Integrators who automate factories need a ready-made flat-deck AGV chassis under their own bodywork, scanners and bumpers. It carries two Euro pallets side by side between machines in aisles too narrow for a turning curve. So it must drive ahead, drive sideways and spin on the spot. It runs indoors at 5 to 40 °C on sealed concrete that is dusty, sometimes wet and never quite flat.

Stop buttons belong on two opposite sides, in a two-channel circuit, and the brakes must close when power fails. Worn treads must be changed on site, without opening anything that holds oil or grease. The customer's chargers are 48 V.

The maker builds drives and welded machinery in small batches. Its lathe swings 300 mm and its deburring drum takes pieces up to 300 mm; anything larger is deburred by hand.

| Target or limit | Value |
|---|---|
| Payload, spread over the deck | 2,500 kg |
| Load footprint | 1,200 × 1,600 mm |
| Overall size, everything included | at most 1,650 × 2,000 × 550 mm high |
| Empty mass, with battery | at most 1,000 kg |
| Speed, laden, level | at least 0.75 m/s |
| Ramp, laden, with a restart | 6 % |
| Stopping distance, laden, level, if the drives don't respond | at most 1.0 m |
| Change from driving ahead to driving sideways, laden, standing | at most 2 s |
| Laden driving on the level per charge | at least 6 h |
| Floor clearance, apart from the wheels | at least 40 mm |
| Supply | 48 V DC |
| Volume | 50 a year |
| Works cost, with battery | at most $40,000 |

# The design

**Loads on a floor that is never quite flat**

I reckon with 880 kg empty, so 3,380 kg laden. Shared evenly, each of four wheels carries 3,380 × 9.81 / 4 = 8.3 kN. On an uneven floor a stiff frame can rest on two wheels, 16.6 kN each. Rockers or springs would prevent that, but they cost height and money four times over. I leave them out and size every wheel, leg and bearing for the double load.

With 2 % rolling resistance, the 6 % ramp needs 0.08 × 33.2 = 2.65 kN, and a restart at 0.3 m/s² needs 3.7 kN.

Two fixed driven wheels with castors can't go sideways. Two steered drives with two castors can, and cost less. But if the floor lifts one drive, the other needs 2.65 kN × 0.15 m = 398 N·m for the whole climb. So all four wheels are steered and driven, as one module in left and right hands. Two gripping wheels then need 199 N·m each to climb and about 275 N·m to restart.

**Under 550 mm**

An upright travel motor would need a bevel stage, and would fill the middle of the steering bearing, where I want the cables. I put the motor on the wheel's axis instead, with the reducer inside the hub. The height adds up as wheel 300, gap 15, turntable 30, slewing ring 45, module plate 20, two layers of tube 80 and deck 6: 496 mm.

**The hub**

A 1.5 kW, 4.8 N·m motor at 3,000 rpm drives two planetary stages, both with 18, 54 and 126 teeth. The first has a fixed ring and gives 8 : 1; the second has fixed planets and a turning ring, and gives 7 : 1. At 56 : 1 the 300 mm wheel runs at 0.84 m/s. With 90 % efficiency it gets 4.8 × 56 × 0.9 = 242 N·m rated and 484 N·m at peak, which covers both ramp cases. At peak each second-stage mesh carries 484 / 0.0945 / 3 = 1.7 kN. Over 22 mm of face at module 1.5, that is about 170 MPa in the sun's teeth by Lewis. Suns and planets are case-hardened 16MnCr5; the ring gears are quenched and tempered 42CrMo4.

The wheel runs on a 61836 inboard and a 6210 outboard, 73 mm apart. A side force of 0.3 of the load acts 150 mm below the axle. With the even wheel load, the 6210 sees 3.0 + 5.1 = 8.1 kN; with the double load, twice that, against a static rating of 23 kN.

The tread is cast polyurethane, 94 Shore A and 18 thick. If it squashes by 1.1 mm, the patch is about 83 × 36 mm, or 2.8 MPa on average. A double load would bring up to 5.6. I have yet to test the tread at both. The lathe can't turn a 300 mm tyre, so the running face stays as moulded. The tread sits on its own steel band, which slides off the rim once twelve M6 screws are out. Three sunk screws keep the reducer shut meanwhile.

The leg that carries the axle stands beside the wheel, so the load tries to tip it about its upper outer edge: 16.6 kN × 55 mm plus 5 kN of side force × 315 mm, or 2.5 kN·m. One row of M12 screws 12.5 mm from that edge would have to hold 200 kN. Two gussets add screws 125 mm from it, which need about 10 kN each. Just below the gussets, 2.3 kN·m bends the leg to about 105 MPa; fatigue at the welds is still to be worked out. A cast leg would need a pattern and the same machining afterwards. With the cost aim and 200 legs a year, I weld it from laser-cut 25 mm S355.

**Steering, and the cables that follow it**

To twist a standing wheel on its 83 × 36 mm patch, at friction 0.7, takes 0.7 × 8.3 kN × 24 mm = 140 N·m, or some 280 on a double load. A 400 W servo drives through 32 : 1 and a 20-tooth pinion on a 135-tooth slewing ring, 216 : 1 in all. That gives 247 N·m rated at 83°/s. The drive limits the servo to 73 N·m at the gearbox's shaft, inside its 77 N·m rating; at the wheel that is 490 N·m, and a double load draws on it.

Spinning on the spot takes 36° and sideways travel 90°. I allow ±140°, so from sideways travel the wheels can still turn 50° further. Limit sensors trip just beyond that, and a pin meets a steel block 10° past the range.

With a limited range I need no slip rings, which would have to pass 80 A phases. Eight cables lie in a band chain, wound on edge between a fixed pan and a drum on the turntable. It is 1,420 mm long and wraps 810°, a mean radius of 100 mm; over the steering range that moves between 86 and 121 mm. The drum's radius of 60 mm is 7.5 diameters of the thickest cable. A spring-steel strip takes the push and pull.

**Frame, box and supply**

The chain needs the room between module plate and deck anyway, so I fill that height with two crossed layers of 60 × 40 × 4 tube under a 6 mm deck. A thick plain plate would leave this room unused. If each middle cross member passes 1.7 kN to an inner beam, 290 mm from the nearest module bolt, the beam sees 0.49 kN·m. At 8,400 mm³ that is 58 MPa, in S235.

Battery and controls go in a steel box between the modules. The turntable's longest lug sweeps a radius of 250 mm, which leaves 460 mm between the two sides; a 440 mm box clears it by 10 on each.

Level driving takes 0.66 kN × 0.84 m/s, about 0.8 kW from the battery at 70 % efficiency, plus 0.1 for the electronics. Six hours need 5.4 kWh. A 48 V, 150 Ah lithium iron phosphate pack holds 7.2 and weighs 62 kg. Lead-acid gives some 30 Wh/kg and shouldn't be drained below a fifth, so the same six hours would weigh 225 kg and push the chassis past 1,000.

At 50 a year I stay mainly with sawn tube, laser-cut and folded sheet, and turned parts. Sheet parts need straight bends and tubes square ends. In the hub, seats, pins, planet bores and running faces are ground, but not the gear teeth. I buy slewing rings, servos, gearboxes, bearings, brakes, drives and battery.

**Building and servicing**

Frame and box are welded and painted first. The equipment plate slides in wired, then the battery, which plugs itself in; its fuse goes in after that. Each module is built on the bench with its cables already in the chain, then raised and held by eight M12 screws into bars inside the beams. The modules plug into their drives through hatches in the box.

Under the vehicle, the travel motor comes off with four screws once it is unplugged. Steering gearbox and angle encoder come out downward with their gears on. The deck has no hatch, so a cable chain can only be changed with its module lowered.

**Against the brief**

- Payload: to be tested. Wheels, legs and beams are sized for 2,500 kg, but the frame's twist on two diagonal wheels isn't worked out, and must be before release.
- Footprint: met; the deck is 1,340 × 1,740 mm.
- Size: met; 1,460 × 1,800 × 496 mm, over the stop buttons.
- Mass: 880 kg by estimate; to be weighed.
- Speed: met, 0.84 m/s.
- Ramp: met on torque, even with two wheels gripping.
- Stopping: if the drives don't respond, the brakes close after half a second, or 0.42 m. With 6 N·m at each motor and only two wheels gripping, 1.3 m/s² adds 0.27 m. Brake lag and rotor inertia come on top; to be tested.
- Steering: 1.1 s for 90°, plus ramps; to be tested laden.
- Running time: about 8 h calculated to an empty battery, 6.4 with a fifth kept back; to be tested.
- Clearance: met, 50 mm under the legs on new treads, which leaves 10 for squash and wear; only the wheels' own flanges turn lower, 18 mm off the floor.
- Supply, stop buttons and tread change: met, with a 48 V battery, a button front and rear that opens both channels, and a reducer that stays shut. The brakes are spring-applied, so they close without power.
- Charging: open. The customer's chargers must give 58 V for lithium iron phosphate and close the socket's pilot contact; I have to ask.
- Cost: not costed; the parts list has to be priced. Welded legs, one module in two hands, cables without slip rings and no springs serve it.

The weak spots are my own trades. Without springs, a wheel can go light on a bad floor; if the frame twists too little, it needs rockers. The band chain must be made to order, and its life is unproven until an endurance run. The box has no gaskets; its hatches and end panels need them against dust and splashes, and the drives' heat at 40 °C is then to be worked out and tested. Tubes and large sheets don't fit the deburring drum, so their edges cost hand grinding.

design.py (build123d, millimetres) builds the pieces and their assembly, and ends with product, the parts list, where each made piece names the folder of its shop programs. Its other words: bodies: what moves as one, the first standing still; joins: how the copies of a body hold; joints: a tree, each at 0 in the pose drawn; stops: copies that meet at the end of a range; couples: gears, screws, belts and cables; rolls: how it runs on the floor; springs: their two ends; cables: drawn only; order: each copy with the way it comes from, and how far; show: about six seconds of the product at work; along: threaded on before the wire is fixed; carries: the load of its use; yearly: how many are made in a year; spec: the ratings, loads, sizes and flows of such a product; drives: what moves each axis; tools: tool points with their payload; tolerances: datums, sizes and fits that matter, by piece. Part 1 of 5:

FILE: design.py
"""Flat-deck AGV chassis: a welded tube frame on four steered hub drives, 48 V, for 2,500 kg."""

from math import acos, atan2, cos, degrees, dist, hypot, pi, radians, sin, tan

from build123d import *


# ---------------------------------------------------------------- Frame
FRAME_X, FRAME_Y = 1400, 1800
TUBE_W, TUBE_H, TUBE_R = 60, 40, 6
TUBE_WALL = 4
BEAM_Z = 410  # underside of the lower layer of tubes
UPPER_Z = BEAM_Z + TUBE_H
DECK_Z = UPPER_Z + TUBE_H
DECK_T, DECK_INSET, DECK_R = 6, 30, 5
OUTER_X, INNER_X = (FRAME_X - TUBE_W) / 2, 290
EDGE_Y = (FRAME_Y - TUBE_W) / 2
CROSS_MEMBERS, CROSS_PITCH = 4, 300
VENT_D, VENT_AT = 8, (-790, -440, 440, 790)
AXIS_X, AXIS_Y = (OUTER_X + INNER_X) / 2, 650  # the steering axes
BOLT_X, BOLT_YS = OUTER_X - AXIS_X, (-210, -170, 170, 210)  # a module's bolts, from its axis
NUT_BAR, BEAM_DOWEL_HOLE = (460, 40, 12), 10.3

# ---------------------------------------------------------------- Box
BOX_W, BOX_L, BOX_Z = 440, 1660, 230
TRAY_T, ROOF_T, PANEL_T, BEND_R = 2.5, 1.5, 2, 2.5
FLOOR_Z, ROOF_Z = BOX_Z + TRAY_T, UPPER_Z - ROOF_T
WALL_FACES = [side * (BOX_W / 2 - depth) for side in (-1, 1) for depth in (0, TRAY_T)]
POST, POST_WALL, POST_R, POST_Z = 40, 3, 4.5, 195
POST_X, POST_Y = (BOX_W + POST) / 2, (BOX_L - POST) / 2
DRAIN_D, DRAIN_Z = 12, 210
RUNNER, RUNNER_WALL, RUNNER_R, RUNNER_L = 30, 2.5, 4, 1670
SEAM_Z, SEAM = 320, 1.5
PANEL_GAP = 1  # a side, between flange and wall: room for the scatter of four bends and for the paint
PANEL_W = BOX_W - 2 * (TRAY_T + PANEL_GAP)
PANEL_FLANGE, PANEL_SCREW_IN = 90, 75
SHOULDER_D, SHOULDER_L = 8, TRAY_T + PANEL_GAP  # a panel screw's shoulder spans wall and gap, and comes tight on the flange
PANEL_SCREW_HEAD, PANEL_SCREW_L = (12, 3), SHOULDER_L + 5
LOWER_SCREW_ZS, UPPER_SCREW_ZS = (255, 300), (340, 378)  # all below the beams and the module plates
LOWER_PANEL = (FLOOR_Z + BEND_R, SEAM_Z - SEAM / 2)
UPPER_PANEL = (SEAM_Z + SEAM / 2, ROOF_Z - 0.5)
PANEL_Z = (UPPER_PANEL[0] + UPPER_PANEL[1]) / 2
PANEL_HOLES = {"Isolator": (120, 22), "Charge socket": (20, 36), "Reset button": (-70, 22), "Antenna": (-150, 12)}  # x, thread
PANEL_PLAY, PRESS_NUT_HOLE = 0.5, 6.4
PANEL_PIN_D, PANEL_PIN_L, PANEL_PIN_INS, PANEL_SLOT, PANEL_FLARE = 5, 8, (20, 80), 5.2, 6  # a slot in each flange runs on two pins and stops on the outer one
RIVET_NUT_D, RIVET_NUT_HEAD, RIVET_NUT_L, RIVET_NUT_SHANK = 9, 10, 14, 5  # M6
TAB_REACH, TAB_W, TAB_T = 20, 14, 4
ENTRY_Y, ENTRY_Z, ENTRY_WINDOW, ENTRY_R, ENTRY_SCREWS, ENTRY_T = 108, 394, (150, 18), 4, 174, 12
GROMMET_D = 8
HATCH_Z, HATCH, HATCH_OPENING, HATCH_R, HATCH_SCREWS = 298, (450, 120), (400, 92), 10, (426, 70)  # a way to the drives' plugs
FUSE_HATCH_AT, FUSE_HATCH, FUSE_OPENING, FUSE_HATCH_SCREWS = (326, 316), (196, 150), (150, 120), (174, 90)  # in the front wall, beside the fuses and under the cable tray

# ---------------------------------------------------------------- Stop buttons
STOP_BOX, STOP_BOX_L, STOP_Z = 70, 105, 365
HANGER_T, STOP_BOX_SCREWS, STOP_BOX_THREAD = 5, 48, 12
HANGER_L, HANGER_H = STOP_BOX_L + HANGER_T, BEAM_Z - STOP_Z + STOP_BOX / 2
MUSHROOM_D, MUSHROOM_STROKE, STOP_PLUG_AT, STOP_SWITCH_L = 50, 4, 88, 44

# ---------------------------------------------------------------- Steering, heights above the floor
PLATE_X, PLATE_Y, PLATE_T, PLATE_R = 436, 500, 20, 20
PLATE_Z = BEAM_Z - PLATE_T
SEAT_DEPTH = 2  # of every pilot recess
CABLE_BORE = 156
DOWEL_D, DOWEL_SEAT, DOWEL_VENT = 10, 16.5, 6.6  # the dowels stand captive in blind seats
STEER_M, SLEW_TEETH, PINION_TEETH, SENSE_TEETH = 2.5, 135, 20, 15
SLEW_Z, SLEW_FACE = 350, 30
SLEW_SPIGOT, SLEW_RACE, SLEW_BORE, SLEW_OUTER_PCD, SLEW_INNER_PCD = 326, 272, 220, 302, 244
TABLE_D, TABLE_Z, TABLE_T = 280, 315, 30
TABLE_ISLAND = SLEW_BORE - 4  # inside the inner ring's seat
TABLE_TOP = TABLE_Z + TABLE_T
TABLE_SEAT = TABLE_TOP - SEAT_DEPTH
LUG_W, LUG_ANGLE, LUG_NOSE, LUG_BLEND = 90, 50, 205, 12  # the angle is from the travel motor
LUG_SEAT, LUG_POCKET, LUG_POCKET_R = 329, 72, 8.5  # for the gearbox's flange
HEEL_W, HEEL_END, HEEL_R = 180, 195, 15  # the turntable runs on over the leg's gussets
PINION_R, SENSE_R = (STEER_M * (SLEW_TEETH + teeth) / 2 for teeth in (PINION_TEETH, SENSE_TEETH))
GEARBOX_D, GEARBOX_Z, ADAPTER_L, ADAPTER_PLUG, GEARBOX_RATIO = 62, 260, 40, 12, 32
GEARBOX_FLANGE, GEARBOX_FLANGE_T, GEARBOX_PCD, GEARBOX_PILOT, GEARBOX_PILOT_L = 70, 7, 75, 60, 19  # size 70 output; the pinion passes the pilot's bore
GEARBOX_SHOULDER, GEARBOX_REACH = 20, 48  # of its shaft, from the flange
PINION_Z, PINION_W = LUG_SEAT + GEARBOX_SHOULDER, 30
SHAFT_SPLINE, SHAFT_SPLINE_M, SHAFT_SPLINE_TEETH = 16, 0.8, 18  # DIN 5480 16 x 0.8 x 18
PINION_BORE = SHAFT_SPLINE - 2 * SHAFT_SPLINE_M
SERVO, SERVO_L, SERVO_PILOT, SERVO_PCD, SERVO_SHAFT, SERVO_FLANGE = 60, 110, 50, 70, 14, 8  # 60 mm servo flange
SERVO_Z, SERVO_COVER_SCREW, SERVO_COVER_THREAD = GEARBOX_Z - ADAPTER_L, 15, 8
SERVO_PLUGS = {"power": (39, -13, 200), "encoder": (39, 13, 142)}
SENSE_D, SENSE_L, SENSE_PILOT, SENSE_PILOT_L, SENSE_PCD, SENSE_SHAFT, SENSE_REACH = 58, 50, 36, 10, 48, 10, 30  # 58 mm clamping flange, shaft 10 x 20
SENSE_Z, SENSE_PLUG_L = 337, 10
CUP_D, CUP_BRIM, CUP_BRIM_T, CUP_PCD, CUP_THREAD = 64, 84, 5, 74, 12  # the encoder's flange, which lets it out downward with its gear
CUP_TOP = TABLE_TOP - 0.5
SENSE_GEAR_TOP, SENSE_GEAR_W, SENSE_HUB, SENSE_SET, SENSE_SET_L = 372, 12, 30, 18, 10  # its hub points down
GUARD_R, GUARD_H, GUARD_ROOM, GUARD_ROOF = 174.5, 42, 62, 2  # a hood over each small gear, close to the ring's teeth
GUARD_BOLTS, GUARD_SINK, GUARD_THREAD = [(-12, -38), (-12, 38)], 10, 10  # along and across a lug, from the pinion's place
STEER_RANGE, LIMIT_LEAD, OVERRUN = 140, 4.5, 10  # the flag's edge trips a limit sensor 2 past the range, and the stop pin strikes the block 10 past it
STOP_PIN_R, STOP_PIN_D, STOP_PIN_L, STOP_PIN_TOP = 95, 20, 70, 389
STOP_PIN_SEAT = TABLE_TOP - STOP_PIN_TOP + STOP_PIN_L
BLOCK_W, BLOCK_T, BLOCK_SCREW_ANGLE = 24, 12, 13
FLAG_R, FLAG_L, FLAG_GAP, FLAG_NOSE = 210, 60, 2, 32  # an M10 bolt on the heel, outside the ring: the sensors see its head, and it is set to their gap and locked from the side
SENSOR_D, SENSOR_L, SENSOR_THREAD, SENSOR_STUB = 12, 30, 23, 8  # M12 x 1, with an M8 connector
SENSOR_PLUG_D, SENSOR_PLUG_L, SENSOR_BOOT, SENSOR_BOOT_Z = 10, 14, 16, 32  # angled
HOLDER, HOLDER_R, HOLDER_SCREWS, HOLDER_THREAD, HOLDER_PLAY = (84, 30, 4), 9, 66, 10, 0.5  # sunk in the plate's underside; it comes down with its sensor
SENSOR_WINDOW = (52, 24)  # over each holder: nut and plug pass through it
SLOT_Y, SLOT_L, SLOT_W = 92, 92, 22  # the cables' way through the turntable
GRIP_T, GRIP_PRESS, GRIP_SLIT, GRIP_SQUEEZE = 12, 1.5, 1, 0.5  # the rubber that holds them in it
CLAMP_AT, CLAMP, CLAMP_SCREWS, CLAMP_SQUEEZE, STRAP_T = (60, 241), (190, 22, 15), 166, 0.4, 3

# ---------------------------------------------------------------- Cable trays: one along each side of the box, from module plate to module plate
DUCT_X, DUCT_L, DUCT_T, DUCT_LIP = (240, 520), 832, 2, 15  # both edges are turned down
WING_X, WING_L, WING_RELIEF = 625, 156, 3  # at each end the floor runs on under the module's clamp
DUCT_SCREW_XS = (-190, -90, 90)  # from a steering axis
COMB_AT, COMB, COMB_SCREWS = (AXIS_X - CLAMP_AT[0], 215), (172, 16, 15), 156  # holds a module's cables down on the tray, just past their bend

# ---------------------------------------------------------------- Cable loop: a band chain with the cables in it, wound on edge like a clock spring between a fixed pan and a drum on the turntable
PAN, PAN_T, PAN_SPACER, PAN_TOP, PAN_FLANGE, PAN_GATE, PAN_SCREWS = 300, 1.5, 12, 487, 260, 40, 270  # inside; the inboard flange ends at the gate
PAN_Z = BEAM_Z + PAN_SPACER
PAN_FLOOR = PAN_Z + PAN_T
DRUM_D, DRUM_WALL, DRUM_FLOOR, DRUM_TOP, DRUM_PCD, DRUM_THREAD = 120, 3, 6, 487, 70, 14
DRUM_SHELF, DRUM_PAD, DRUM_GATE, DRUM_DOOR = CABLE_BORE - 4, 12, 30, (110, 22)  # the cables go in between the pad and the gate's angle, and out by the door (degrees, height)
SHELF_Z, SHELF_T, SHELF_RAMP = PAN_FLOOR + 0.5, 2.5, 1.5  # the chain's feet step down from the shelf to the pan's floor, and ride up a ramp on the way back
LIMITER_D, LIMITER_HEAD, LIMITER_HEAD_T = 9, 14, 1  # they take the screws' force past the drum's plastic floor
SADDLE_L, SADDLE_T, SADDLE_RIB, SADDLE_SCREWS, SADDLE_R = 30, 14, 8, 14, 4
INSERT_D, INSERT_L = 5, 8  # M4
LOOP_L, LOOP_WRAP = 1420, 810  # between the saddles, and its degrees at straight ahead: it is still slack at 190 either way, and bends the cables to 7 diameters or more
STRIP_T, STRIP_H, CHAIN_END_L, CHAIN_END_T = 0.5, 60, 26, 4  # the chain's spring-steel strip, which takes all push and pull, and the tapped plate on its outer end
LINK_L, LINKS, LINK_T, LINK_ROOM, LINK_FOOT, LINK_WEB, LINK_LUG = 20, 56, 12, 10.5, 1, 4, 6  # nylon links on the strip's outside, each with two rooms for four cables
CHAIN_Z = SHELF_Z + 0.25

# ---------------------------------------------------------------- Wheel, along its axis from its middle, outboard positive
WHEEL_D, WHEEL_W, TREAD_LEAN, TREAD_R = 300, 100, 3, 6
RIM_D = 264
TYRE_SEAT, TYRE_PLAY, RIM_FACE = 258, 0.1, 45  # the tread is cast on a steel band, which slides off the rim while the reducer stays shut
KEEPERS, KEEPER_THREAD = 3, 10  # sunk screws that keep the disc on the rim while the tyre is off
DISC_D, DISC_FLANGE, DISC_FACE, DISC_PCD, DISC_SCREWS, JACK_SCREWS = 236, 55, 60, 247, 12, 3
COVER_D, COVER_FLANGE, COVER_BOSS, COVER_TOP, COVER_PCD, COVER_SCREWS = 132, 66, 100, 76, 116, 10
PLUGS = [(0, 0), (22, -12)]
COVER_ROOM, COVER_PLAY = 70, 0.1  # its flange seats, and its spigot stands off the bearing
WHEEL_PHASE = 10  # where the hub's first screw stands
LEG_FACE, LEG_T, LEG_R, LEG_W = -55, 25, 100, 220
LEG_BACK, LEG_TOP, LEG_MID = LEG_FACE - LEG_T, TABLE_Z - WHEEL_D / 2, LEG_FACE - LEG_T / 2
LEG_SCREW_XS, LEG_DOWEL_XS, LEG_DOWEL_DEPTH = (-66, -22, 22, 66), (-96, 96), 17
GUSSET_X, GUSSET_L, GUSSET_ROOT, GUSSET_TIP, GUSSET_SCREW, GUSSET_THREAD = 72, HEEL_END + LEG_BACK, 70, 35, 100, 23  # they give the leg a second row of screws
LEG_THREAD, RIM_THREAD, COVER_THREAD, WHEEL_RING_THREAD, CAP_THREAD, AXLE_THREAD = 26, 14, 13, 15, 22, 18  # depths

# ---------------------------------------------------------------- Hub reducer
SUN_TEETH, PLANET_TEETH, PLANETS = 18, 54, 3
RING_TEETH = SUN_TEETH + 2 * PLANET_TEETH
FIRST_M, SECOND_M = 1, 1.5
FIRST_R, SECOND_R = (m * (SUN_TEETH + PLANET_TEETH) / 2 for m in (FIRST_M, SECOND_M))
FIRST_MID, FIRST_W, SECOND_MID, SECOND_W = -43, 13, 3, 24  # the room of each stage
THINNING = 0.05  # of every tooth, in modules; the hardened flanks stay as hobbed, unground
END_PLAY, FIT, EASY_FIT = 0.3, 0.05, 0.15  # a planet's play at each end; the clearance of a close pilot, and of an easy or bonded one
TIGHT, PRESS = 0.012, 0.03  # the interference of a ball bearing's ground seat or an m6 dowel, and of a pin or a wheel bearing's outer ring
NEEDLE_PRESS, RACE_UNDER, NEEDLE_OVER = 0.016, 0.005, 0.03  # a drawn cup's N6 bore and its h6 pin are this much under size, and the circle within its needles this much over
RING_PRESS, ROTOR_PRESS, RUBBER_PRESS = 0.09, 0.04, 0.3  # that of the fixed ring, of the rotor, and of a seal's or grommet's outside
SLIP = 0.03  # a hole that slides over an m6 dowel is this much over size
AXLE_D, AXLE_BORE, AXLE_PCD, AXLE_WEB, AXLE_NOSE = 190, 140, 160, -25.5, 170
RING_SEAT, NOSE_D = 138, 139.6  # the fixed ring passes the leg's bore and the O-ring's land freely; only the leg centres the motor
AXLE_END = LEG_FACE - SEAT_DEPTH
WEB_FACE, CAP_FACE = SECOND_MID - SECOND_W / 2, SECOND_MID + SECOND_W / 2
PLANET_POCKET, CAP_D, CAP_T, CAP_PCD = 88, 148, 16, 120
FIXED_RING_W, CARRIER_D, CARRIER_BACK, CARRIER_END = 14, 92, -27, -10
SPLINE_D, SPLINE_L = 27, 23
SPLINE_ROOM = SPLINE_D / 2 + 0.15
FIRST_PIN, FIRST_PIN_END, SECOND_PIN, SECOND_PIN_L = 10, 8, 20, 50
PIN_SEAT, PIN_DEPTH, PIN_VENT = 19.965, 13.2, 10  # a second pin's P7 seat in the axle, at its smallest; its depth and vent in axle and cap
# The hub is packed with 300 g of NLGI 00 grease as it is built. Fresh grease goes from a nipple behind the cover's middle plug through cap and sun to the first stage,
# back through the axle's web to the second, and on through the outer bearing to the cover's other plug
GREASE_BORE, NIPPLE_ROOM, NIPPLE_SINK, NIPPLE_THREAD = 5, 12, 3, 8
RETURN_D, RETURN_PCD, RETURN_ANGLE = 10, 112, 35
FIRST_NEEDLES, SECOND_NEEDLES = (10, 14, 12), (20, 26, 20)  # HK1012, HK2020
DISC_BACK, WHEEL_RING_PCD, RING_PILOT, RING_PILOT_H = 33, 214, 196, 3
# bore, outside, width, and where the inboard face lies
MAIN_BEARING = (180, 225, 22, -37)  # 61836
OUTER_BEARING = (50, 90, 20, 37)  # 6210
CARRIER_BEARING = (40, 52, 7, -23)  # 61808
FRONT_BEARING = (25, 47, 12, -86)  # 6005
REAR_BEARING = (20, 42, 12, -161)  # 6004
HUB_SEAL = (AXLE_D, 225, 12, -50)
SHAFT_SEAL = (25, 40, 7, -71)
NUT_FACE, NUT_W = OUTER_BEARING[3] + OUTER_BEARING[2], 11  # KM10, M50 x 1.5
# The carrier's bearing goes in from outboard: its shoulder in the axle and a snap ring on the carrier keep the first stage off the motor plate
CARRIER_MOUTH, SNAP_FACE = 54, CARRIER_BEARING[3] + CARRIER_BEARING[2]
SNAP_T, SNAP_WALL, SNAP_GAP, SNAP_ROOT, SNAP_SLOT = 1.5, 2.3, 4, 38.5, 1.6  # WR 40, which has no lugs to touch the bearing's outer ring
SNAP_GROOVE = (SNAP_ROOT, SNAP_SLOT, SNAP_FACE + SNAP_SLOT / 2)
# groove: root diameter, width, middle; cord
DISC_ORING, PLATE_ORING = (231, 4, 40, 3), (136, 3.3, -54, 2.5)
COVER_ORING = (94, 2.5, 1.6, 2)  # groove in the cover's face: inner diameter, width, depth; cord

# ---------------------------------------------------------------- Travel motor
MOTOR_D, MOTOR_TAIL_D, MOTOR_FRONT, MOTOR_STEP, MOTOR_BACK, MOTOR_PCD = 196, 160, -88, -119, -167, 178
MOTOR_PLATE_SCREWS, MOTOR_PLATE_THREAD = 2, 11  # sunk screws that keep the motor shut while it is off the leg
MOTOR_GROOVES = [(154, 3, z) for z in (-144, -152, -160)]
STATOR_D, STATOR_BORE, STACK_Z, STACK_L, END_TURNS, END_TURNS_D, MOTOR_FLOOR = 150, 91, -139, 30, 9, 136, -149
ROTOR_D, ROTOR_BORE, NECK_D, NECK_START = 90, 28, 15, -62
ROTOR_SEAT = ROTOR_BORE + ROTOR_PRESS
WAVE_WASHER = (33, 41, 1.5)  # as fitted; it preloads the motor's bearings
SOCKET_AT, SOCKET_FLAT, SOCKET_FLANGE, SOCKET_SCREWS, SOCKET_THREAD = -103.5, 92, (64, 30, 3), (54, 18), 11  # the motor's angled power socket
SOCKET_MOUTH, POWER_PLUG, POWER_NOSE, POWER_EAR, POWER_SCREWS = 21, (44, 18, 36), (38, 12, 12), (68, 5), 58  # its plug is flat, and passes the drum's door and the turntable's slot
TAIL_SLOT, TAIL_AT, TAIL_D, THERMISTOR_D, THERMISTOR_X = (40, 12), -102, 5, 3, 16  # the winding's own tails are crimped straight into the socket
BRAKE_D, BRAKE_FRONT, BRAKE_BACK, BRAKE_PCD, BRAKE_BORE = 150, -166, -212, 132, 40
BRAKE_PLUG, BRAKE_THREAD = (83, -200), 10
RELEASE_PCD = 124  # two captive screws that draw the armature back, so that a dead vehicle can be pushed
BRAKE_HUB, HUB_SPACER_D = (-187, -167), 26  # the brake's hub lies between a spacer on the rear bearing and a circlip
CIRCLIP_T, CIRCLIP_ROOT, CIRCLIP_SLOT = 1.2, 19, 1.3  # DIN 471, 20 x 1.2
CIRCLIP_GROOVE = (CIRCLIP_ROOT, CIRCLIP_SLOT, BRAKE_HUB[0] - CIRCLIP_SLOT / 2)
BRAKE_KEY, BRAKE_KEY_L, BRAKE_KEY_DEPTH, BRAKE_KEY_AT, SHAFT_TAIL, SHAFT_END = 6, 16, 3.5, sum(BRAKE_HUB) / 2, -191, -207
MAGNET_FACE = -213.6  # 1.2 from the sensor
ENCODER_CAP_D, ENCODER_CAP_L, ENCODER_CAP_PCD = 72, 22, 65
ENCODER_BOARD_D, ENCODER_BOARD_PCD, ENCODER_SPACER, BOARD_T = 56, 48, 4, 1.6
SIGNAL_AT, SIGNAL_FLAT = BRAKE_BACK - ENCODER_CAP_L / 2, 34  # the encoder's socket stands on a flat of the cap
SIGNAL_D, SIGNAL_SHANK, SIGNAL_COLLAR, SIGNAL_NOSE, SIGNAL_PLUG = 12, 5, 4, 9, (15, 40)  # M12 x 1 to IEC 61076-2-101

# ---------------------------------------------------------------- Equipment in the box
SLED_W, SLED_Y, SLED_T = 400, (-215, 750), 8
SLED_TOP = FLOOR_Z + SLED_T
SLED_SCREWS = [(x, y) for x in (-20, 20) for y in (-110,)] + [(x, y) for x in (-170, 170) for y in (235, 730)]
BATTERY, BATTERY_Y = (400, 570, 180), -515
GLIDE_X, GLIDE_Y, GLIDE_T, GLIDE_H, GLIDE_PLAY, GLIDE_FLARE = (161, 211), (-810, -218), 8, 20, 0.5, (7, 40)  # the battery's rails: floor, lip with a lead-in, and end stop
GLIDE_SCREW_X, GLIDE_SCREW_YS, BATTERY_HOLE = 175, (-790, -515, -260), 10
BATTERY_SCREWS = [(side * GLIDE_SCREW_X, y) for side in (-1, 1) for y in (-240, 200)]  # they meet their holes one way round only
BATTERY_HANDLE, HANDLE_BAR, HANDLE_Z, HANDLE_RECESS = (150, 26), 10, 130, (15, 60)
MAIN_FUSE, MAIN_FUSE_Z, FUSE_BLADES = (90, 44, 24), 50, [(-25, 0), (25, 0)]  # a service plug in the battery's front
DRIVE, DRIVE_X, DRIVE_ROW = (130, 190, 50), 115, 20
DRIVE_SCREWS = [(x, y) for x in (-71, 71) for y in (-80, 80)]
DRIVE_PLUGS = {"supply": (-45, 0), "bus in": (-22, -60), "bus out": (-22, 60), "brake in": (-5, -30), "brake out": (-5, 30)}
EAR_T, EAR, PLUG_H = 3, 8, 10
# places on the plate, size, terminals
SWITCHGEAR = {
    "Distribution block": ([(0, 275)], (180, 60, 45), {"drive 1": (-35, -15), "drive 2": (35, -15), "drive 3": (70, -15), "drive 4": (-70, -15),
                                                       "minus": (-20, 15), "plus": (20, 15), "converter": (-55, 15), "brakes": (-78, 15), "chopper": (60, 15)}),
    "Contactor": ([(140, 395), (25, 395)], (70, 70, 70), {"out": (-15, -15), "in": (15, 15), "tap": (20, -20), "coil": (24, -3), "mirror": (-14, 24)}),
    "Precharge relay": ([(85, 337)], (60, 30, 35), {"in": (20, 0), "coil": (0, 0), "out": (-20, 0)}),
    "Control fuse": ([(153, 300)], (50, 30, 40), {"in": (14, 0), "out": (-14, 0)}),
    "Brake chopper": ([(120, 520)], (110, 120, 60), {"supply": (-44, -45), "thermal switch": (-44, 45)}),
    "Converter": ([(-115, 385)], (130, 100, 35), {"plus": (40, -25), "minus": (15, -35), "relay": (-40, 25), "board": (20, 25)}),
}
RAIL_AT, RAIL_L, RAIL_W, RAIL_H, RAIL_SCREWS = (-100, 520), 180, 35, 7.5, 160  # EN 60715 top-hat rail
RELAY_ROWS = {-12: ("supply", "stop 1", "stop 2", "brakes", "feedback in", "board"), 12: ("contactor 1", "contactor 2", "feedback out", "receiver", "charge", "chopper", "reset")}
RAIL_UNITS = {
    "Safety relay": (-30, (45, 100, 100), {name: (x, 14 * (i - 3)) for x, row in RELAY_ROWS.items() for i, name in enumerate(row)}),
    "Brake relay": (-78, (22.5, 100, 100), {"in": (0, -42), "out": (0, -21), "coil": (0, 0), "feedback out": (0, 21), "feedback in": (0, 42)}),
    "Radio receiver": (35, (50, 90, 60), {"board": (-10, 25), "antenna": (10, -10), "stop": (-10, -25)}),
}
BOARD, BOARD_AT, BOARD_PITCH, SPACER_H = (120, 80), (-100, 660), (110, 70), 10
BOARD_PLUGS = {"supply": (-36, -32), "receiver": (12, -32), "bus": (36, -32), "safety": (-5, 32)}
# The battery plugs itself into a socket on the equipment plate as it slides home; heights are from the plate
POLES = {"minus": (-20, 14), "charge": (0, 12), "plus": (20, 14)}  # place, and diameter of the lead
POLE_D, POLE_L, POLE_BOSS, DOCK_H = 10, 30, 11, 60
DOCK_BODY, DOCK_FLANGE, DOCK_SCREWS, DOCK_FLOAT = (64, 26, 30), (100, 36, 3), 84, 1
BRACKET_L, BRACKET_W, BRACKET_T, BRACKET_HEAD = 70, 72, 5, (110, 50)
BRACKET_HOLES = [(x, y) for x in (15, 45) for y in (-22, 22)]
LEAD_POST_YS, LEAD_H, LEAD_POST, LEAD_FOOT, LEAD_POST_SCREWS = (0, 452), 142, (70, 160, 15), (100, 12), 86  # they carry the battery's leads
PANEL_UNITS = {"Isolator": (64, 50, 10), "Charge socket": (48, 36, 16), "Reset button": (29, 40, 10), "Antenna": (18, 12, 10)}  # body diameter and length, neck length

# ---------------------------------------------------------------- A module's cables
# From the band's foot up: diameter, and lane in a left-hand turntable's slot
BAND = {"travel U": (7, -10), "travel V": (7, 0), "travel W": (7, 10), "servo power": (8, -32), "brake": (6, 19), "servo encoder": (6, -21), "travel encoder": (6, 28), "angle encoder": (6, 37)}
BAND_DS, BAND_FOOT, UNDER_RIB = [d for d, _ in BAND.values()], CHAIN_Z + LINK_FOOT, 4
BAND_Z = {name: BAND_FOOT + sum(BAND_DS[:i]) + BAND_DS[i] / 2 + SADDLE_RIB * (i >= UNDER_RIB) for i, name in enumerate(BAND)}
RIB_Z = BAND_FOOT + sum(BAND_DS[:UNDER_RIB]) + SADDLE_RIB / 2
BAND_H = sum(BAND_DS) + SADDLE_RIB
BAND_MID = BAND_FOOT + BAND_H / 2
SENSOR_LEADS, SENSOR_LEAD_D, LANE_PITCH = {"home": 0, "left limit": 1, "right limit": -1}, 4, 13  # each with the way that the wheel is steered to its sensor
RIBBON = {**dict.fromkeys(SENSOR_LEADS, SENSOR_LEAD_D), **dict(zip(BAND, BAND_DS))}
LANES = {name: (d, LANE_PITCH * (i - (len(RIBBON) - 1) / 2)) for i, (name, d) in enumerate(RIBBON.items())}  # side by side from the drive to the module plate
RIBBON_Z, TURN_Z, BEND = BEAM_Z + CLAMP[1], 362, 3.15  # a bend's radius in diameters

# ---------------------------------------------------------------- Screws: cap screws are of class 12.9; all that go into metal take threadlocker
PITCH = {3: 0.5, 4: 0.7, 5: 0.8, 6: 1, 8: 1.25, 10: 1.5, 12: 1.75}
CLEAR = {3: 3.4, 4: 4.5, 5: 5.5, 6: 6.6, 8: 9, 10: 11, 12: 13.5}
HEAD = {3: 5.5, 4: 7, 5: 8.5, 6: 10, 8: 13, 10: 16, 12: 18}
KEY_AF = {3: 2.5, 4: 3, 5: 4, 6: 5, 8: 6, 10: 8, 12: 10}
COUNTERBORE = {4: (8, 4.5), 5: (9.5, 5.5), 8: (14, 9), 10: (18, 11), 12: (20, 13)}  # diameter, depth
SUNK_HEAD = 9  # ISO 10642 M4
HEX_AF, HEX_HEAD, HEX_NUT = 16, 6.4, 8.4  # ISO 4017 and ISO 4032 M10
LEAD = 0.5  # lead-in chamfer
BREAK, FINE_BREAK = 0.5, 0.3  # the chamfer on cut edges that a hand or a cable meets: on plate and tube, and on sheet and grooves


def polar(r, angle):
    return (r * cos(radians(angle)), r * sin(radians(angle)))


def circle_of(pcd, count, start=0, centre=(0, 0)):
    return [tuple(c + v for c, v in zip(centre, polar(pcd / 2, start + 360 * i / count))) for i in range(count)]


# ---------------------------------------------------------------- Hole patterns
FRAME_BOLTS = [(x, y) for x in (-BOLT_X, BOLT_X) for y in BOLT_YS]
FRAME_DOWELS = [(-BOLT_X, 0), (BOLT_X, 0)]
BEAM_BOLTS = [(side * AXIS_Y + y, 0) for side in (-1, 1) for y in BOLT_YS]
BEAM_DOWELS = [(-AXIS_Y, 0), (AXIS_Y, 0)]
SLEW_OUTER_BOLTS, SLEW_INNER_BOLTS = circle_of(SLEW_OUTER_PCD, 8, 22.5), circle_of(SLEW_INNER_PCD, 8, 22.5)
SENSORS = [polar(FLAG_R, 90 + side * (STEER_RANGE + LIMIT_LEAD)) for side in SENSOR_LEADS.values()]
HOLDER_HOLES, COMB_HOLES, POWER_BOLTS = ([(side * pitch / 2, 0) for side in (-1, 1)] for pitch in (HOLDER_SCREWS, COMB_SCREWS, POWER_SCREWS))
HOLDER_BOLTS = [(x + aside, y) for x, y in SENSORS for aside, _ in HOLDER_HOLES]
DUCT_THREADS = sorted({(side * x, CLAMP_AT[1]) for x in DUCT_SCREW_XS for side in (-1, 1)})  # in a module plate, for a tray on either side
DUCT_BOLTS = [(AXIS_X + x, side * (AXIS_Y - CLAMP_AT[1])) for side in (-1, 1) for x in DUCT_SCREW_XS]
COMB_BOLTS = [(COMB_AT[0] + x, side * COMB_AT[1]) for side in (-1, 1) for x, _ in COMB_HOLES]
BLOCK_BOLTS = [polar(STOP_PIN_R, 90 + side * BLOCK_SCREW_ANGLE) for side in (-1, 1)]
CLAMP_BOLTS = [(CLAMP_AT[0] + side * CLAMP_SCREWS / 2, CLAMP_AT[1]) for side in (-1, 1)]
PAN_BOLTS = [(sx * PAN_SCREWS / 2, sy * PAN_SCREWS / 2) for sx in (-1, 1) for sy in (-1, 1)]
DRUM_BOLTS, SADDLE_BOLTS = circle_of(DRUM_PCD, 3, 90), [(side * SADDLE_SCREWS / 2, 0) for side in (-1, 1)]
LEG_BOLTS, LEG_DOWELS = [(x, -LEG_MID) for x in LEG_SCREW_XS], [(x, -LEG_MID) for x in LEG_DOWEL_XS]
GUSSET_BOLTS = [(side * GUSSET_X, GUSSET_SCREW - LEG_BACK) for side in (-1, 1)]
PINION_AT, SENSE_AT = polar(PINION_R, 90 + LUG_ANGLE), polar(SENSE_R, 90 - LUG_ANGLE)
GEARBOX_BOLTS = circle_of(GEARBOX_PCD, 4, 90 + LUG_ANGLE + 45, PINION_AT)
CUP_BOLTS, SENSE_BOLTS = circle_of(CUP_PCD, 3, 90 - LUG_ANGLE + 60, SENSE_AT), circle_of(SENSE_PCD, 3)
GEARBOX_HOLES, CUP_HOLES = circle_of(GEARBOX_PCD, 4, 45), circle_of(CUP_PCD, 3, 60)
LUG_BOLTS = [polar(hypot(PINION_R + x, y), 90 + side * LUG_ANGLE + degrees(atan2(y, PINION_R + x))) for side in (-1, 1) for x, y in GUARD_BOLTS]
SERVO_BOLTS = circle_of(SERVO_PCD, 4, 45)
SERVO_COVER_SCREWS = [Rot(0, 0, 90 * i) * Pos(SERVO / 2, 0, SERVO_COVER_SCREW - SERVO_L) * Rot(0, 90, 0) for i in range(4)]  # one in each side of its encoder's cover
AXLE_BOLTS, MOTOR_BOLTS = circle_of(AXLE_PCD, 12), circle_of(MOTOR_PCD, 4, 45)
MOTOR_PLATE_BOLTS = circle_of(MOTOR_PCD, MOTOR_PLATE_SCREWS)
FIRST_PINS, SECOND_PINS = circle_of(2 * FIRST_R, PLANETS), circle_of(2 * SECOND_R, PLANETS)
CAP_BOLTS = circle_of(CAP_PCD, PLANETS, 60)
RETURN_HOLES = [spot for side in (-1, 1) for spot in circle_of(RETURN_PCD, PLANETS, side * RETURN_ANGLE)]
SOCKET_BOLTS = [(sx * SOCKET_SCREWS[0] / 2, sy * SOCKET_SCREWS[1] / 2) for sx in (-1, 1) for sy in (-1, 1)]
WHEEL_RING_BOLTS = circle_of(WHEEL_RING_PCD, 8)
DISC_BOLTS, COVER_BOLTS = circle_of(DISC_PCD, DISC_SCREWS, WHEEL_PHASE), circle_of(COVER_PCD, COVER_SCREWS, WHEEL_PHASE)
JACK_HOLES = circle_of(DISC_PCD, JACK_SCREWS, WHEEL_PHASE + 2.5 * 360 / DISC_SCREWS)  # threads that push the tyre off the rim, closed by set screws
DISC_JACKS = circle_of(DISC_PCD, JACK_SCREWS, WHEEL_PHASE + 1.5 * 360 / DISC_SCREWS)  # and those that push the disc out of it
KEEPER_BOLTS = circle_of(DISC_PCD, KEEPERS, WHEEL_PHASE + 0.5 * 360 / DISC_SCREWS)
BRAKE_BOLTS, ENCODER_CAP_BOLTS, ENCODER_BOARD_BOLTS = circle_of(BRAKE_PCD, 3, 30), circle_of(ENCODER_CAP_PCD, 3, 30), circle_of(ENCODER_BOARD_PCD, 2)
PANEL_BOLTS = [(side * (BOX_L / 2 - PANEL_SCREW_IN), z) for side in (-1, 1) for z in LOWER_SCREW_ZS + UPPER_SCREW_ZS]
PANEL_PINS = [(side * (BOX_L / 2 - depth), sum(zs) / 2) for side in (-1, 1) for zs in (LOWER_SCREW_ZS, UPPER_SCREW_ZS) for depth in PANEL_PIN_INS]
ENTRY_BOLTS = [(side * ENTRY_Y + end * ENTRY_SCREWS / 2, ENTRY_Z) for side in (-1, 1) for end in (-1, 1)]
HATCH_HOLES = [(side * HATCH_SCREWS[0] / 2, end * HATCH_SCREWS[1] / 2) for side in (-1, 1) for end in (-1, 1)]
WALL_NUTS = ENTRY_BOLTS + [(y, HATCH_Z + z) for y, z in HATCH_HOLES]
FUSE_HATCH_HOLES = [(side * FUSE_HATCH_SCREWS[0] / 2, end * FUSE_HATCH_SCREWS[1] / 2) for side in (-1, 1) for end in (-1, 1)]
FUSE_HATCH_NUTS = [(FUSE_HATCH_AT[0] + y, FUSE_HATCH_AT[1] + z) for y, z in FUSE_HATCH_HOLES]
BATTERY_BOLTS = [(x, BATTERY_Y + y) for x, y in BATTERY_SCREWS]
GLIDE_BOLTS = [(side * GLIDE_SCREW_X, y) for side in (-1, 1) for y in GLIDE_SCREW_YS]
FUSE_BOLTS, DOCK_BOLTS, LEAD_POST_HOLES = ([(side * pitch / 2, 0) for side in (-1, 1)] for pitch in (MAIN_FUSE[0] + 2 * EAR, DOCK_SCREWS, LEAD_POST_SCREWS))
BRACKET_BOLTS = [(y, SLED_Y[0] + BRACKET_L - x) for x, y in BRACKET_HOLES]
LEAD_POST_BOLTS = [(x, y) for y in LEAD_POST_YS for x, _ in LEAD_POST_HOLES]
DRIVE_BOLTS = [(sx * DRIVE_X + x, sy * ENTRY_Y + y) for sx in (-1, 1) for sy in (-1, 1) for x, y in DRIVE_SCREWS]
SWITCHGEAR_BOLTS = [(x + side * (size[0] / 2 + EAR), y) for spots, size, _ in SWITCHGEAR.values() for x, y in spots for side in (-1, 1)]
RAIL_BOLTS = [(RAIL_AT[0] + side * RAIL_SCREWS / 2, RAIL_AT[1]) for side in (-1, 1)]
BOARD_HOLES = [(sx * BOARD_PITCH[0] / 2, sy * BOARD_PITCH[1] / 2) for sx in (-1, 1) for sy in (-1, 1)]
BOARD_BOLTS = [(BOARD_AT[0] + x, BOARD_AT[1] + y) for x, y in BOARD_HOLES]
SLED_THREADS = {6: SLED_SCREWS, 5: DRIVE_BOLTS + SWITCHGEAR_BOLTS + RAIL_BOLTS + BRACKET_BOLTS + LEAD_POST_BOLTS, 3: BOARD_BOLTS}


# ---------------------------------------------------------------- Half sections of the turned pieces: (diameter, z) or (diameter, z, chamfer)
def ring_section(bore, outside, z0, z1, chamfer=LEAD):
    return [(bore, z0, chamfer), (outside, z0, chamfer), (outside, z1, chamfer), (bore, z1, chamfer)]


def planet_section(module, needles, room):
    tip, hub, boss, half = module * (PLANET_TEETH + 2), room / 2 - END_PLAY, needles[1] + 8, room / 2 - 1
    return [(needles[1] - NEEDLE_PRESS, -hub, 0.3), (boss, -hub), (boss, -half), (tip, -half, 0.3), (tip, half, 0.3), (boss, half), (boss, hub), (needles[1] - NEEDLE_PRESS, hub, 0.3)]


MAIN_END, FRONT_END, REAR_END = (b[3] + b[2] for b in (MAIN_BEARING, FRONT_BEARING, REAR_BEARING))
FIRST_BACK, FIRST_FRONT = FIRST_MID - FIRST_W / 2, FIRST_MID + FIRST_W / 2
RING_BACK, RING_FRONT = FIRST_MID - FIXED_RING_W / 2, FIRST_MID + FIXED_RING_W / 2
CARRIER_SEAT, FRONT_SEAT = (b[1] - TIGHT for b in (CARRIER_BEARING, FRONT_BEARING))
MAIN_SEAT, OUTER_SEAT, REAR_SEAT = MAIN_BEARING[1] - PRESS, OUTER_BEARING[1] - PRESS, REAR_BEARING[1] + 0.01  # the motor's rear bearing slides
MAIN_SHOULDER, REAR_FLOOR = MAIN_BEARING[3] - END_PLAY, REAR_BEARING[3] - WAVE_WASHER[2]  # only the outer bearing locates the wheel
TYRE_BAND = [(TYRE_SEAT, -WHEEL_W / 2, 1), (RIM_D, -WHEEL_W / 2, LEAD), (RIM_D, DISC_FLANGE, LEAD), (DISC_D + 0.5, DISC_FLANGE, 0.3), (DISC_D + 0.5, WHEEL_W / 2, LEAD), (TYRE_SEAT, WHEEL_W / 2)]
RIM = [(MAIN_SEAT, -WHEEL_W / 2, 1), (TYRE_SEAT - TYRE_PLAY, -WHEEL_W / 2, LEAD), (TYRE_SEAT - TYRE_PLAY, RIM_FACE, LEAD), (DISC_D, RIM_FACE, 1), (DISC_D, WEB_FACE),
       (214, WEB_FACE, LEAD), (214, MAIN_END, LEAD), (MAIN_SEAT, MAIN_END)]
HUB_DISC = [(80, DISC_BACK, LEAD), (CAP_D + 12, DISC_BACK), (CAP_D + 12, DISC_BACK - RING_PILOT_H, LEAD), (RING_PILOT - EASY_FIT, DISC_BACK - RING_PILOT_H, LEAD),
            (RING_PILOT - EASY_FIT, DISC_BACK), (DISC_D - FIT, DISC_BACK, 1), (DISC_D - FIT, RIM_FACE), (TYRE_SEAT - 0.5, RIM_FACE, 0.3), (TYRE_SEAT - 0.5, WHEEL_W / 2, LEAD),
            (DISC_D, WHEEL_W / 2), (DISC_D, DISC_FACE, 2), (OUTER_SEAT, DISC_FACE, 1), (OUTER_SEAT, OUTER_BEARING[3]), (80, OUTER_BEARING[3], LEAD)]
HUB_COVER = [(0, COVER_ROOM), (80, COVER_ROOM), (80, NUT_FACE + COVER_PLAY, LEAD), (OUTER_SEAT - FIT, NUT_FACE + COVER_PLAY, LEAD), (OUTER_SEAT - FIT, DISC_FACE),
             (COVER_D, DISC_FACE, LEAD), (COVER_D, COVER_FLANGE, 1), (COVER_BOSS, COVER_FLANGE), (COVER_BOSS, COVER_TOP, 2), (0, COVER_TOP)]
WHEEL_RING = [(SECOND_M * (RING_TEETH - 2), WEB_FACE + 0.5, 0.3), (DISC_D - 1, WEB_FACE + 0.5, 1), (DISC_D - 1, DISC_BACK, LEAD), (RING_PILOT, DISC_BACK, 0.8), (RING_PILOT, CAP_FACE),
              (SECOND_M * (RING_TEETH - 2), CAP_FACE, 0.3)]
FIXED_RING = [(FIRST_M * (RING_TEETH - 2), RING_BACK, 0.3), (RING_SEAT + RING_PRESS, RING_BACK, LEAD), (RING_SEAT + RING_PRESS, RING_FRONT, 1), (FIRST_M * (RING_TEETH - 2), RING_FRONT, 0.3)]
AXLE = [(AXLE_BORE, AXLE_END, 1), (AXLE_D - FIT, AXLE_END, LEAD), (AXLE_D - FIT, MAIN_SHOULDER, 1), (MAIN_BEARING[0] + TIGHT, MAIN_SHOULDER), (MAIN_BEARING[0] + TIGHT, MAIN_END, 1),
        (AXLE_NOSE, MAIN_END), (AXLE_NOSE, CAP_FACE, LEAD), (76, CAP_FACE, LEAD), (76, WEB_FACE), (CARRIER_MOUTH, WEB_FACE, LEAD), (CARRIER_MOUTH, SNAP_FACE),
        (CARRIER_SEAT, SNAP_FACE, LEAD), (CARRIER_SEAT, CARRIER_BEARING[3]), (48, CARRIER_BEARING[3], 0.3), (48, AXLE_WEB, LEAD), (132, AXLE_WEB), (132, RING_FRONT, LEAD), (RING_SEAT, RING_FRONT),
        (RING_SEAT, RING_BACK + 1), (AXLE_BORE, RING_BACK)]
AXLE_CAP = [(0, CAP_FACE), (CAP_D, CAP_FACE, LEAD), (CAP_D, CAP_FACE + CAP_T, LEAD), (58, CAP_FACE + CAP_T), (58, OUTER_BEARING[3], LEAD), (OUTER_BEARING[0], OUTER_BEARING[3]),
            (OUTER_BEARING[0], NUT_FACE + NUT_W, 1), (0, NUT_FACE + NUT_W)]
NUT_RELIEF = (47.6, 3, NUT_FACE + 1)
NIPPLE_SEAT = NUT_FACE + NUT_W - NIPPLE_SINK
CARRIER = [(SECOND_M * (SUN_TEETH - 2), FIRST_FRONT, 0.3), (CARRIER_D, FIRST_FRONT, LEAD), (CARRIER_D, CARRIER_BACK, LEAD), (44, CARRIER_BACK), (44, CARRIER_BEARING[3], 0.3),
           (CARRIER_BEARING[0] + TIGHT, CARRIER_BEARING[3]), (CARRIER_BEARING[0] + TIGHT, CARRIER_END, LEAD), (SECOND_M * (SUN_TEETH - 2), CARRIER_END, 0.3)]
SUN = [(0, CARRIER_END - SPLINE_L), (SPLINE_D, CARRIER_END - SPLINE_L, LEAD), (SPLINE_D, CARRIER_END + 0.2), (SECOND_M * (SUN_TEETH + 2), CARRIER_END + 0.2, 0.3),
       (SECOND_M * (SUN_TEETH + 2), CAP_FACE - END_PLAY, LEAD), (0, CAP_FACE - END_PLAY)]
FIRST_PLANET, SECOND_PLANET = planet_section(FIRST_M, FIRST_NEEDLES, FIRST_W), planet_section(SECOND_M, SECOND_NEEDLES, SECOND_W)

PLANET_PIN = [(0, FIRST_BACK - 2), (16, FIRST_BACK - 2, 0.3), (16, FIRST_BACK), (FIRST_PIN - RACE_UNDER, FIRST_BACK), (FIRST_PIN - RACE_UNDER, FIRST_FRONT),
              (FIRST_PIN_END + PRESS, FIRST_FRONT), (FIRST_PIN_END + PRESS, CARRIER_BACK - 0.5, LEAD), (0, CARRIER_BACK - 0.5)]
MOTOR_PLATE = [(FRONT_SEAT, MOTOR_FRONT - 3, 1), (STATOR_D - FIT, MOTOR_FRONT - 3, LEAD), (STATOR_D - FIT, MOTOR_FRONT), (MOTOR_D, MOTOR_FRONT, LEAD), (MOTOR_D, LEG_BACK, LEAD),
               (AXLE_BORE - FIT, LEG_BACK), (AXLE_BORE - FIT, AXLE_END - 2), (NOSE_D, AXLE_END - 1), (NOSE_D, RING_BACK - 0.1, LEAD), (100, RING_BACK - 0.1, LEAD), (100, RING_BACK - 3),
               (SHAFT_SEAL[1], RING_BACK - 3, 1), (SHAFT_SEAL[1], SHAFT_SEAL[3]), (36, SHAFT_SEAL[3], 0.3), (36, FRONT_END, 0.3), (FRONT_SEAT, FRONT_END)]
MOTOR_HOUSING = [(BRAKE_D + FIT, MOTOR_BACK, 0.3), (MOTOR_TAIL_D, MOTOR_BACK, 1), (MOTOR_TAIL_D, MOTOR_STEP), (MOTOR_D, MOTOR_STEP, 1), (MOTOR_D, MOTOR_FRONT, LEAD),
                 (STATOR_D, MOTOR_FRONT, 1), (STATOR_D, STACK_Z), (144, STACK_Z, LEAD), (144, MOTOR_FLOOR), (REAR_SEAT, MOTOR_FLOOR, LEAD), (REAR_SEAT, REAR_FLOOR), (32, REAR_FLOOR, 0.3),
                 (32, BRAKE_FRONT, 0.3), (BRAKE_D + FIT, BRAKE_FRONT)]
MOTOR_SHAFT = [(0, SHAFT_END), (12, SHAFT_END, LEAD), (12, SHAFT_TAIL), (REAR_BEARING[0] + TIGHT, SHAFT_TAIL, LEAD), (REAR_BEARING[0] + TIGHT, REAR_END), (25, REAR_END, 0.3), (25, REAR_END + 3),
               (ROTOR_SEAT, REAR_END + 3, LEAD), (ROTOR_SEAT, STACK_Z + STACK_L), (31, STACK_Z + STACK_L, 0.3), (31, FRONT_BEARING[3], 0.3), (FRONT_BEARING[0] + TIGHT, FRONT_BEARING[3]),
               (FRONT_BEARING[0] + TIGHT, NECK_START, 1), (NECK_D, NECK_START), (NECK_D, FIRST_BACK), (FIRST_M * (SUN_TEETH + 2), FIRST_BACK), (FIRST_M * (SUN_TEETH + 2), FIRST_FRONT, 0.3), (0, FIRST_FRONT)]
BRAKE_SPACER = ring_section(REAR_BEARING[0] + 0.1, HUB_SPACER_D, BRAKE_HUB[1], REAR_BEARING[3], 0.3)
MAGNET_HOLDER = [(6.05, MAGNET_FACE), (15, MAGNET_FACE, 0.3), (15, SHAFT_END + 6, 0.3), (12.05, SHAFT_END + 6, 0.3), (12.05, SHAFT_END), (5, SHAFT_END), (5, MAGNET_FACE + 3), (6.05, MAGNET_FACE + 3)]
ENCODER_CAP = [(0, BRAKE_BACK - ENCODER_CAP_L), (ENCODER_CAP_D, BRAKE_BACK - ENCODER_CAP_L, LEAD), (ENCODER_CAP_D, BRAKE_BACK, 0.3), (ENCODER_BOARD_D + 1, BRAKE_BACK, LEAD),
               (ENCODER_BOARD_D + 1, BRAKE_BACK - ENCODER_CAP_L + 2.5), (0, BRAKE_BACK - ENCODER_CAP_L + 2.5)]
PINION = ring_section(PINION_BORE, STEER_M * (PINION_TEETH + 2), 0, PINION_W)
SENSE_GEAR = [(SENSE_SHAFT, 0, LEAD), (STEER_M * (SENSE_TEETH + 2), 0, LEAD), (STEER_M * (SENSE_TEETH + 2), SENSE_GEAR_W, LEAD), (SENSE_HUB, SENSE_GEAR_W),
              (SENSE_HUB, 2 * SENSE_GEAR_W, LEAD), (SENSE_SHAFT, 2 * SENSE_GEAR_W, LEAD)]
ENCODER_FLANGE = [(SENSE_D + 1, TABLE_Z - CUP_BRIM_T, LEAD), (CUP_BRIM, TABLE_Z - CUP_BRIM_T, LEAD), (CUP_BRIM, TABLE_Z, LEAD), (CUP_D - FIT, TABLE_Z), (CUP_D - FIT, CUP_TOP, 1),
                  (SENSE_PILOT, CUP_TOP, 0.3), (SENSE_PILOT, SENSE_Z, LEAD), (SENSE_D + 1, SENSE_Z)]


# ---------------------------------------------------------------- Features
def chamfered(section):
    """The corners of a half section as (radius, z), with their chamfers cut."""
    corners, out = [(p[0] / 2, p[1]) for p in section], []
    for i, (here, given) in enumerate(zip(corners, section)):
        for other in (corners[i - 1], corners[(i + 1) % len(corners)]) if len(given) > 2 else (None,):
            out.append(tuple(a + (b - a) * given[2] / dist(here, other) for a, b in zip(here, other)) if other else here)
    return out


def half_section(section):
    with BuildSketch(Plane.XZ) as sketch:
        with BuildLine():
            Polyline(chamfered(section), close=True)
        make_face()
    return sketch.sketch


def turn(section, mode=Mode.ADD):
    revolve(half_section(section), Axis.Z, mode=mode)


def groove(root, width, middle):
    turn([(root, middle - width / 2), (root + 20, middle - width / 2), (root + 20, middle + width / 2), (root, middle + width / 2)], Mode.SUBTRACT)


def rounds(spots, d, z0, z1, plane=Plane.XY, mode=Mode.ADD):
    with BuildSketch(plane.offset(z0)) as sketch:
        with Locations(*spots):
            Circle(d / 2)
    extrude(sketch.sketch, z1 - z0, dir=plane.z_dir, mode=mode)


def blocks(spots, width, depth, z0, z1, radius=0, plane=Plane.XY, mode=Mode.ADD):
    with BuildSketch(plane.offset(z0)) as sketch:
        with Locations(*spots):
            RectangleRounded(width, depth, radius) if radius else Rectangle(width, depth)
    extrude(sketch.sketch, z1 - z0, dir=plane.z_dir, mode=mode)


def hexagon(across, z0, z1, mode=Mode.ADD):
    with BuildSketch(Plane.XY.offset(z0)) as sketch:
        RegularPolygon(across / 2, 6, major_radius=False)
    extrude(sketch.sketch, z1 - z0, mode=mode)


def holes(spots, d, z0, z1, plane=Plane.XY):
    rounds(spots, d, z0, z1, plane, Mode.SUBTRACT)


def tapped(spots, size, mouth, depth, plane=Plane.XY):
    """Blind threads, drilled three pitches deeper; depth has the sign of the way in."""
    holes(spots, size, mouth, mouth + depth, plane)
    holes(spots, round(size - PITCH[size] + 0.001, 1), mouth, mouth + depth + 3 * PITCH[size] * (1 if depth > 0 else -1), plane)


def counterbored(spots, size, mouth, far, broken=False):
    d, depth = COUNTERBORE[size]
    holes(spots, CLEAR[size], mouth, far)
    floor = mouth + depth * (1 if far > mouth else -1)
    if broken:
        for spot in spots:
            seat(spot, d, mouth, floor)
    else:
        holes(spots, d, mouth, floor)


def countersunk(spots, mouth, far):
    """For M4 screws."""
    depth = (SUNK_HEAD - CLEAR[4]) / 2 * (1 if far > mouth else -1)
    with BuildPart() as cutter:
        turn([(0, mouth), (SUNK_HEAD, mouth), (CLEAR[4], mouth + depth), (CLEAR[4], far), (0, far)])
    with Locations(*spots):
        add(cutter.part, mode=Mode.SUBTRACT)


def seat(spot, d, mouth, floor):
    """A pilot bore with its lead-in."""
    inward = LEAD if floor > mouth else -LEAD
    with BuildPart() as cutter:
        turn([(0, mouth), (d + 2 * LEAD, mouth), (d, mouth + inward), (d, floor), (0, floor)])
    with Locations(spot):
        add(cutter.part, mode=Mode.SUBTRACT)


def pin_seats(spots, d, depth, mouth, far, vent):
    """Reamed, flat-bottomed seats that hold pins captive, with a hole to knock them out by."""
    way = 1 if far > mouth else -1
    holes(spots, d, mouth, mouth + way * depth)
    holes(spots, round(d - 0.3, 1), mouth, mouth + way * (depth + 0.5))
    holes(spots, vent, mouth, far)


def flats(part, axis, *levels):
    """The flat faces across an axis at these places along it."""
    return [face for face in part.faces().filter_by(axis) if any(abs(face.center().dot(axis.direction) - level) < 0.01 for level in levels)]


def rims(faces, thickness=0):
    """The edges of these faces and of their openings, without round holes and the short edges across a sheet."""
    wires = [wire for face in faces for wire in face.wires() if wire.edges().filter_by(GeomType.LINE)]
    return ShapeList(edge for wire in wires for edge in wire.edges() if edge.length > thickness + 0.01)


def flank(module, count, root, tip, thinning):
    """One involute flank of a 20 degree tooth, from root to tip, as (radius, degrees from the tooth's middle)."""
    base = module * count / 2 * cos(radians(20))
    involute = lambda angle: tan(angle) - angle
    half = lambda r: degrees((pi / 2 - thinning) / count + involute(radians(20)) - involute(acos(min(base / r, 1))))
    start = max(base, root)
    return [(r, half(r)) for r in [root] * (root < base) + [start, start + 0.4 * (tip - start), tip]]


def gear_outline(module, count, z, inner=False, spline=None):
    """A spur gear with a tooth on +X, or the room inside a ring gear with a tooth on +X, or inside a spline of that radius with a gap on +X."""
    pitch = module * count / 2
    root, top = (pitch - module - 0.2, pitch + 1.25 * module) if inner else (pitch - 1.25 * module, pitch + module + 0.05)
    side, step = flank(module, count, root, spline or top, -THINNING if inner else THINNING), 360 / count
    edges = []
    for i in range(count):
        middle = (i + 0.5 * (inner and not spline)) * step
        up, down = [(*polar(r, middle - a), z) for r, a in side], [(*polar(r, middle + a), z) for r, a in side[::-1]]
        edges += [Edge.make_line(*up[:2])] * (len(side) > 3) + [Edge.make_three_point_arc(*up[-3:])]
        edges += [Edge.make_three_point_arc(up[-1], (*polar(side[-1][0], middle), z), down[0])]
        edges += [Edge.make_three_point_arc(*down[:3])] + [Edge.make_line(*down[-2:])] * (len(side) > 3)
        edges += [Edge.make_three_point_arc(down[-1], (*polar(root, middle + step / 2), z), (*polar(root, middle + step - side[0][1]), z))]
    return Face(Wire(edges))


def outer_teeth(module, count, z0, z1):
    gaps = Face(Wire.make_circle(module * (count / 2 + 2), Plane.XY.offset(z0)), [gear_outline(module, count, z0).outer_wire()])
    extrude(gaps, z1 - z0, dir=(0, 0, 1), mode=Mode.SUBTRACT)


def inner_teeth(module, count, z0, z1, spline=None):
    extrude(gear_outline(module, count, z0, True, spline), z1 - z0, dir=(0, 0, 1), mode=Mode.SUBTRACT)


def spline_outline(z, hub=False):
    """The gearbox shaft's spline with a tooth on +X, or the room for it in a hub."""
    # Its short 30 degree flanks are drawn straight
    m, pitch = SHAFT_SPLINE_M, SHAFT_SPLINE_M * SHAFT_SPLINE_TEETH / 2
    root, tip = (PINION_BORE / 2 - 0.1, SHAFT_SPLINE / 2) if hub else (SHAFT_SPLINE / 2 - 1.2 * m, SHAFT_SPLINE / 2 - 0.1 * m)
    shift = (SHAFT_SPLINE - 1.1 * m) / 2 - pitch
    half = lambda r: degrees((pi * m / 4 + (shift + pitch - r) * tan(radians(30)) + hub * FIT / 2) / r)
    corners = [(root, -1), (tip, -1), (tip, 1), (root, 1)]
    return Face(Wire.make_polygon([(*polar(r, 360 * i / SHAFT_SPLINE_TEETH + side * half(r)), z) for i in range(SHAFT_SPLINE_TEETH) for r, side in corners]))


def tube(width, height, wall, radius, length, plane=Plane.YZ):
    with BuildSketch(plane) as section:
        RectangleRounded(width, height, radius)
        RectangleRounded(width - 2 * wall, height - 2 * wall, radius - wall, mode=Mode.SUBTRACT)
    extrude(section.sketch, length / 2, both=True)


def break_ends(part, length, axis=Axis.X):
    """A tube's open ends, inside and out."""
    chamfer(rims(flats(part, axis, -length / 2, length / 2)), BREAK)


def channel(width, height, thickness, plane):
    """The section of a sheet folded to a U: its back on the plane's X axis, its legs up."""
    with BuildSketch(plane) as section:
        with Locations((0, height)):
            RectangleRounded(width, 2 * height, BEND_R + thickness)
            RectangleRounded(width - 2 * thickness, 2 * (height - thickness), BEND_R, mode=Mode.SUBTRACT)
            Rectangle(width, height, align=(Align.CENTER, Align.MIN), mode=Mode.SUBTRACT)
    return section.sketch


ORIGIN = [(0, 0)]
UPWARD = Plane(origin=(0, 0, 0), x_dir=(0, 0, 1), z_dir=(0, 1, 0))  # looks along +Y; its spots are (z, x)


# ---------------------------------------------------------------- Frame: tubes lie along X about their middle
def make_edge_tube():
    with BuildPart() as part:
        tube(TUBE_W, TUBE_H, TUBE_WALL, TUBE_R, FRAME_X)
        break_ends(part, FRAME_X)
    return part.part


def make_side_tube():
    with BuildPart() as part:
        tube(TUBE_W, TUBE_H, TUBE_WALL, TUBE_R, FRAME_Y - 2 * TUBE_W)
        holes(ORIGIN, VENT_D, 0, TUBE_W / 2, Plane.XZ)  # vents the welded hollow
    return part.part
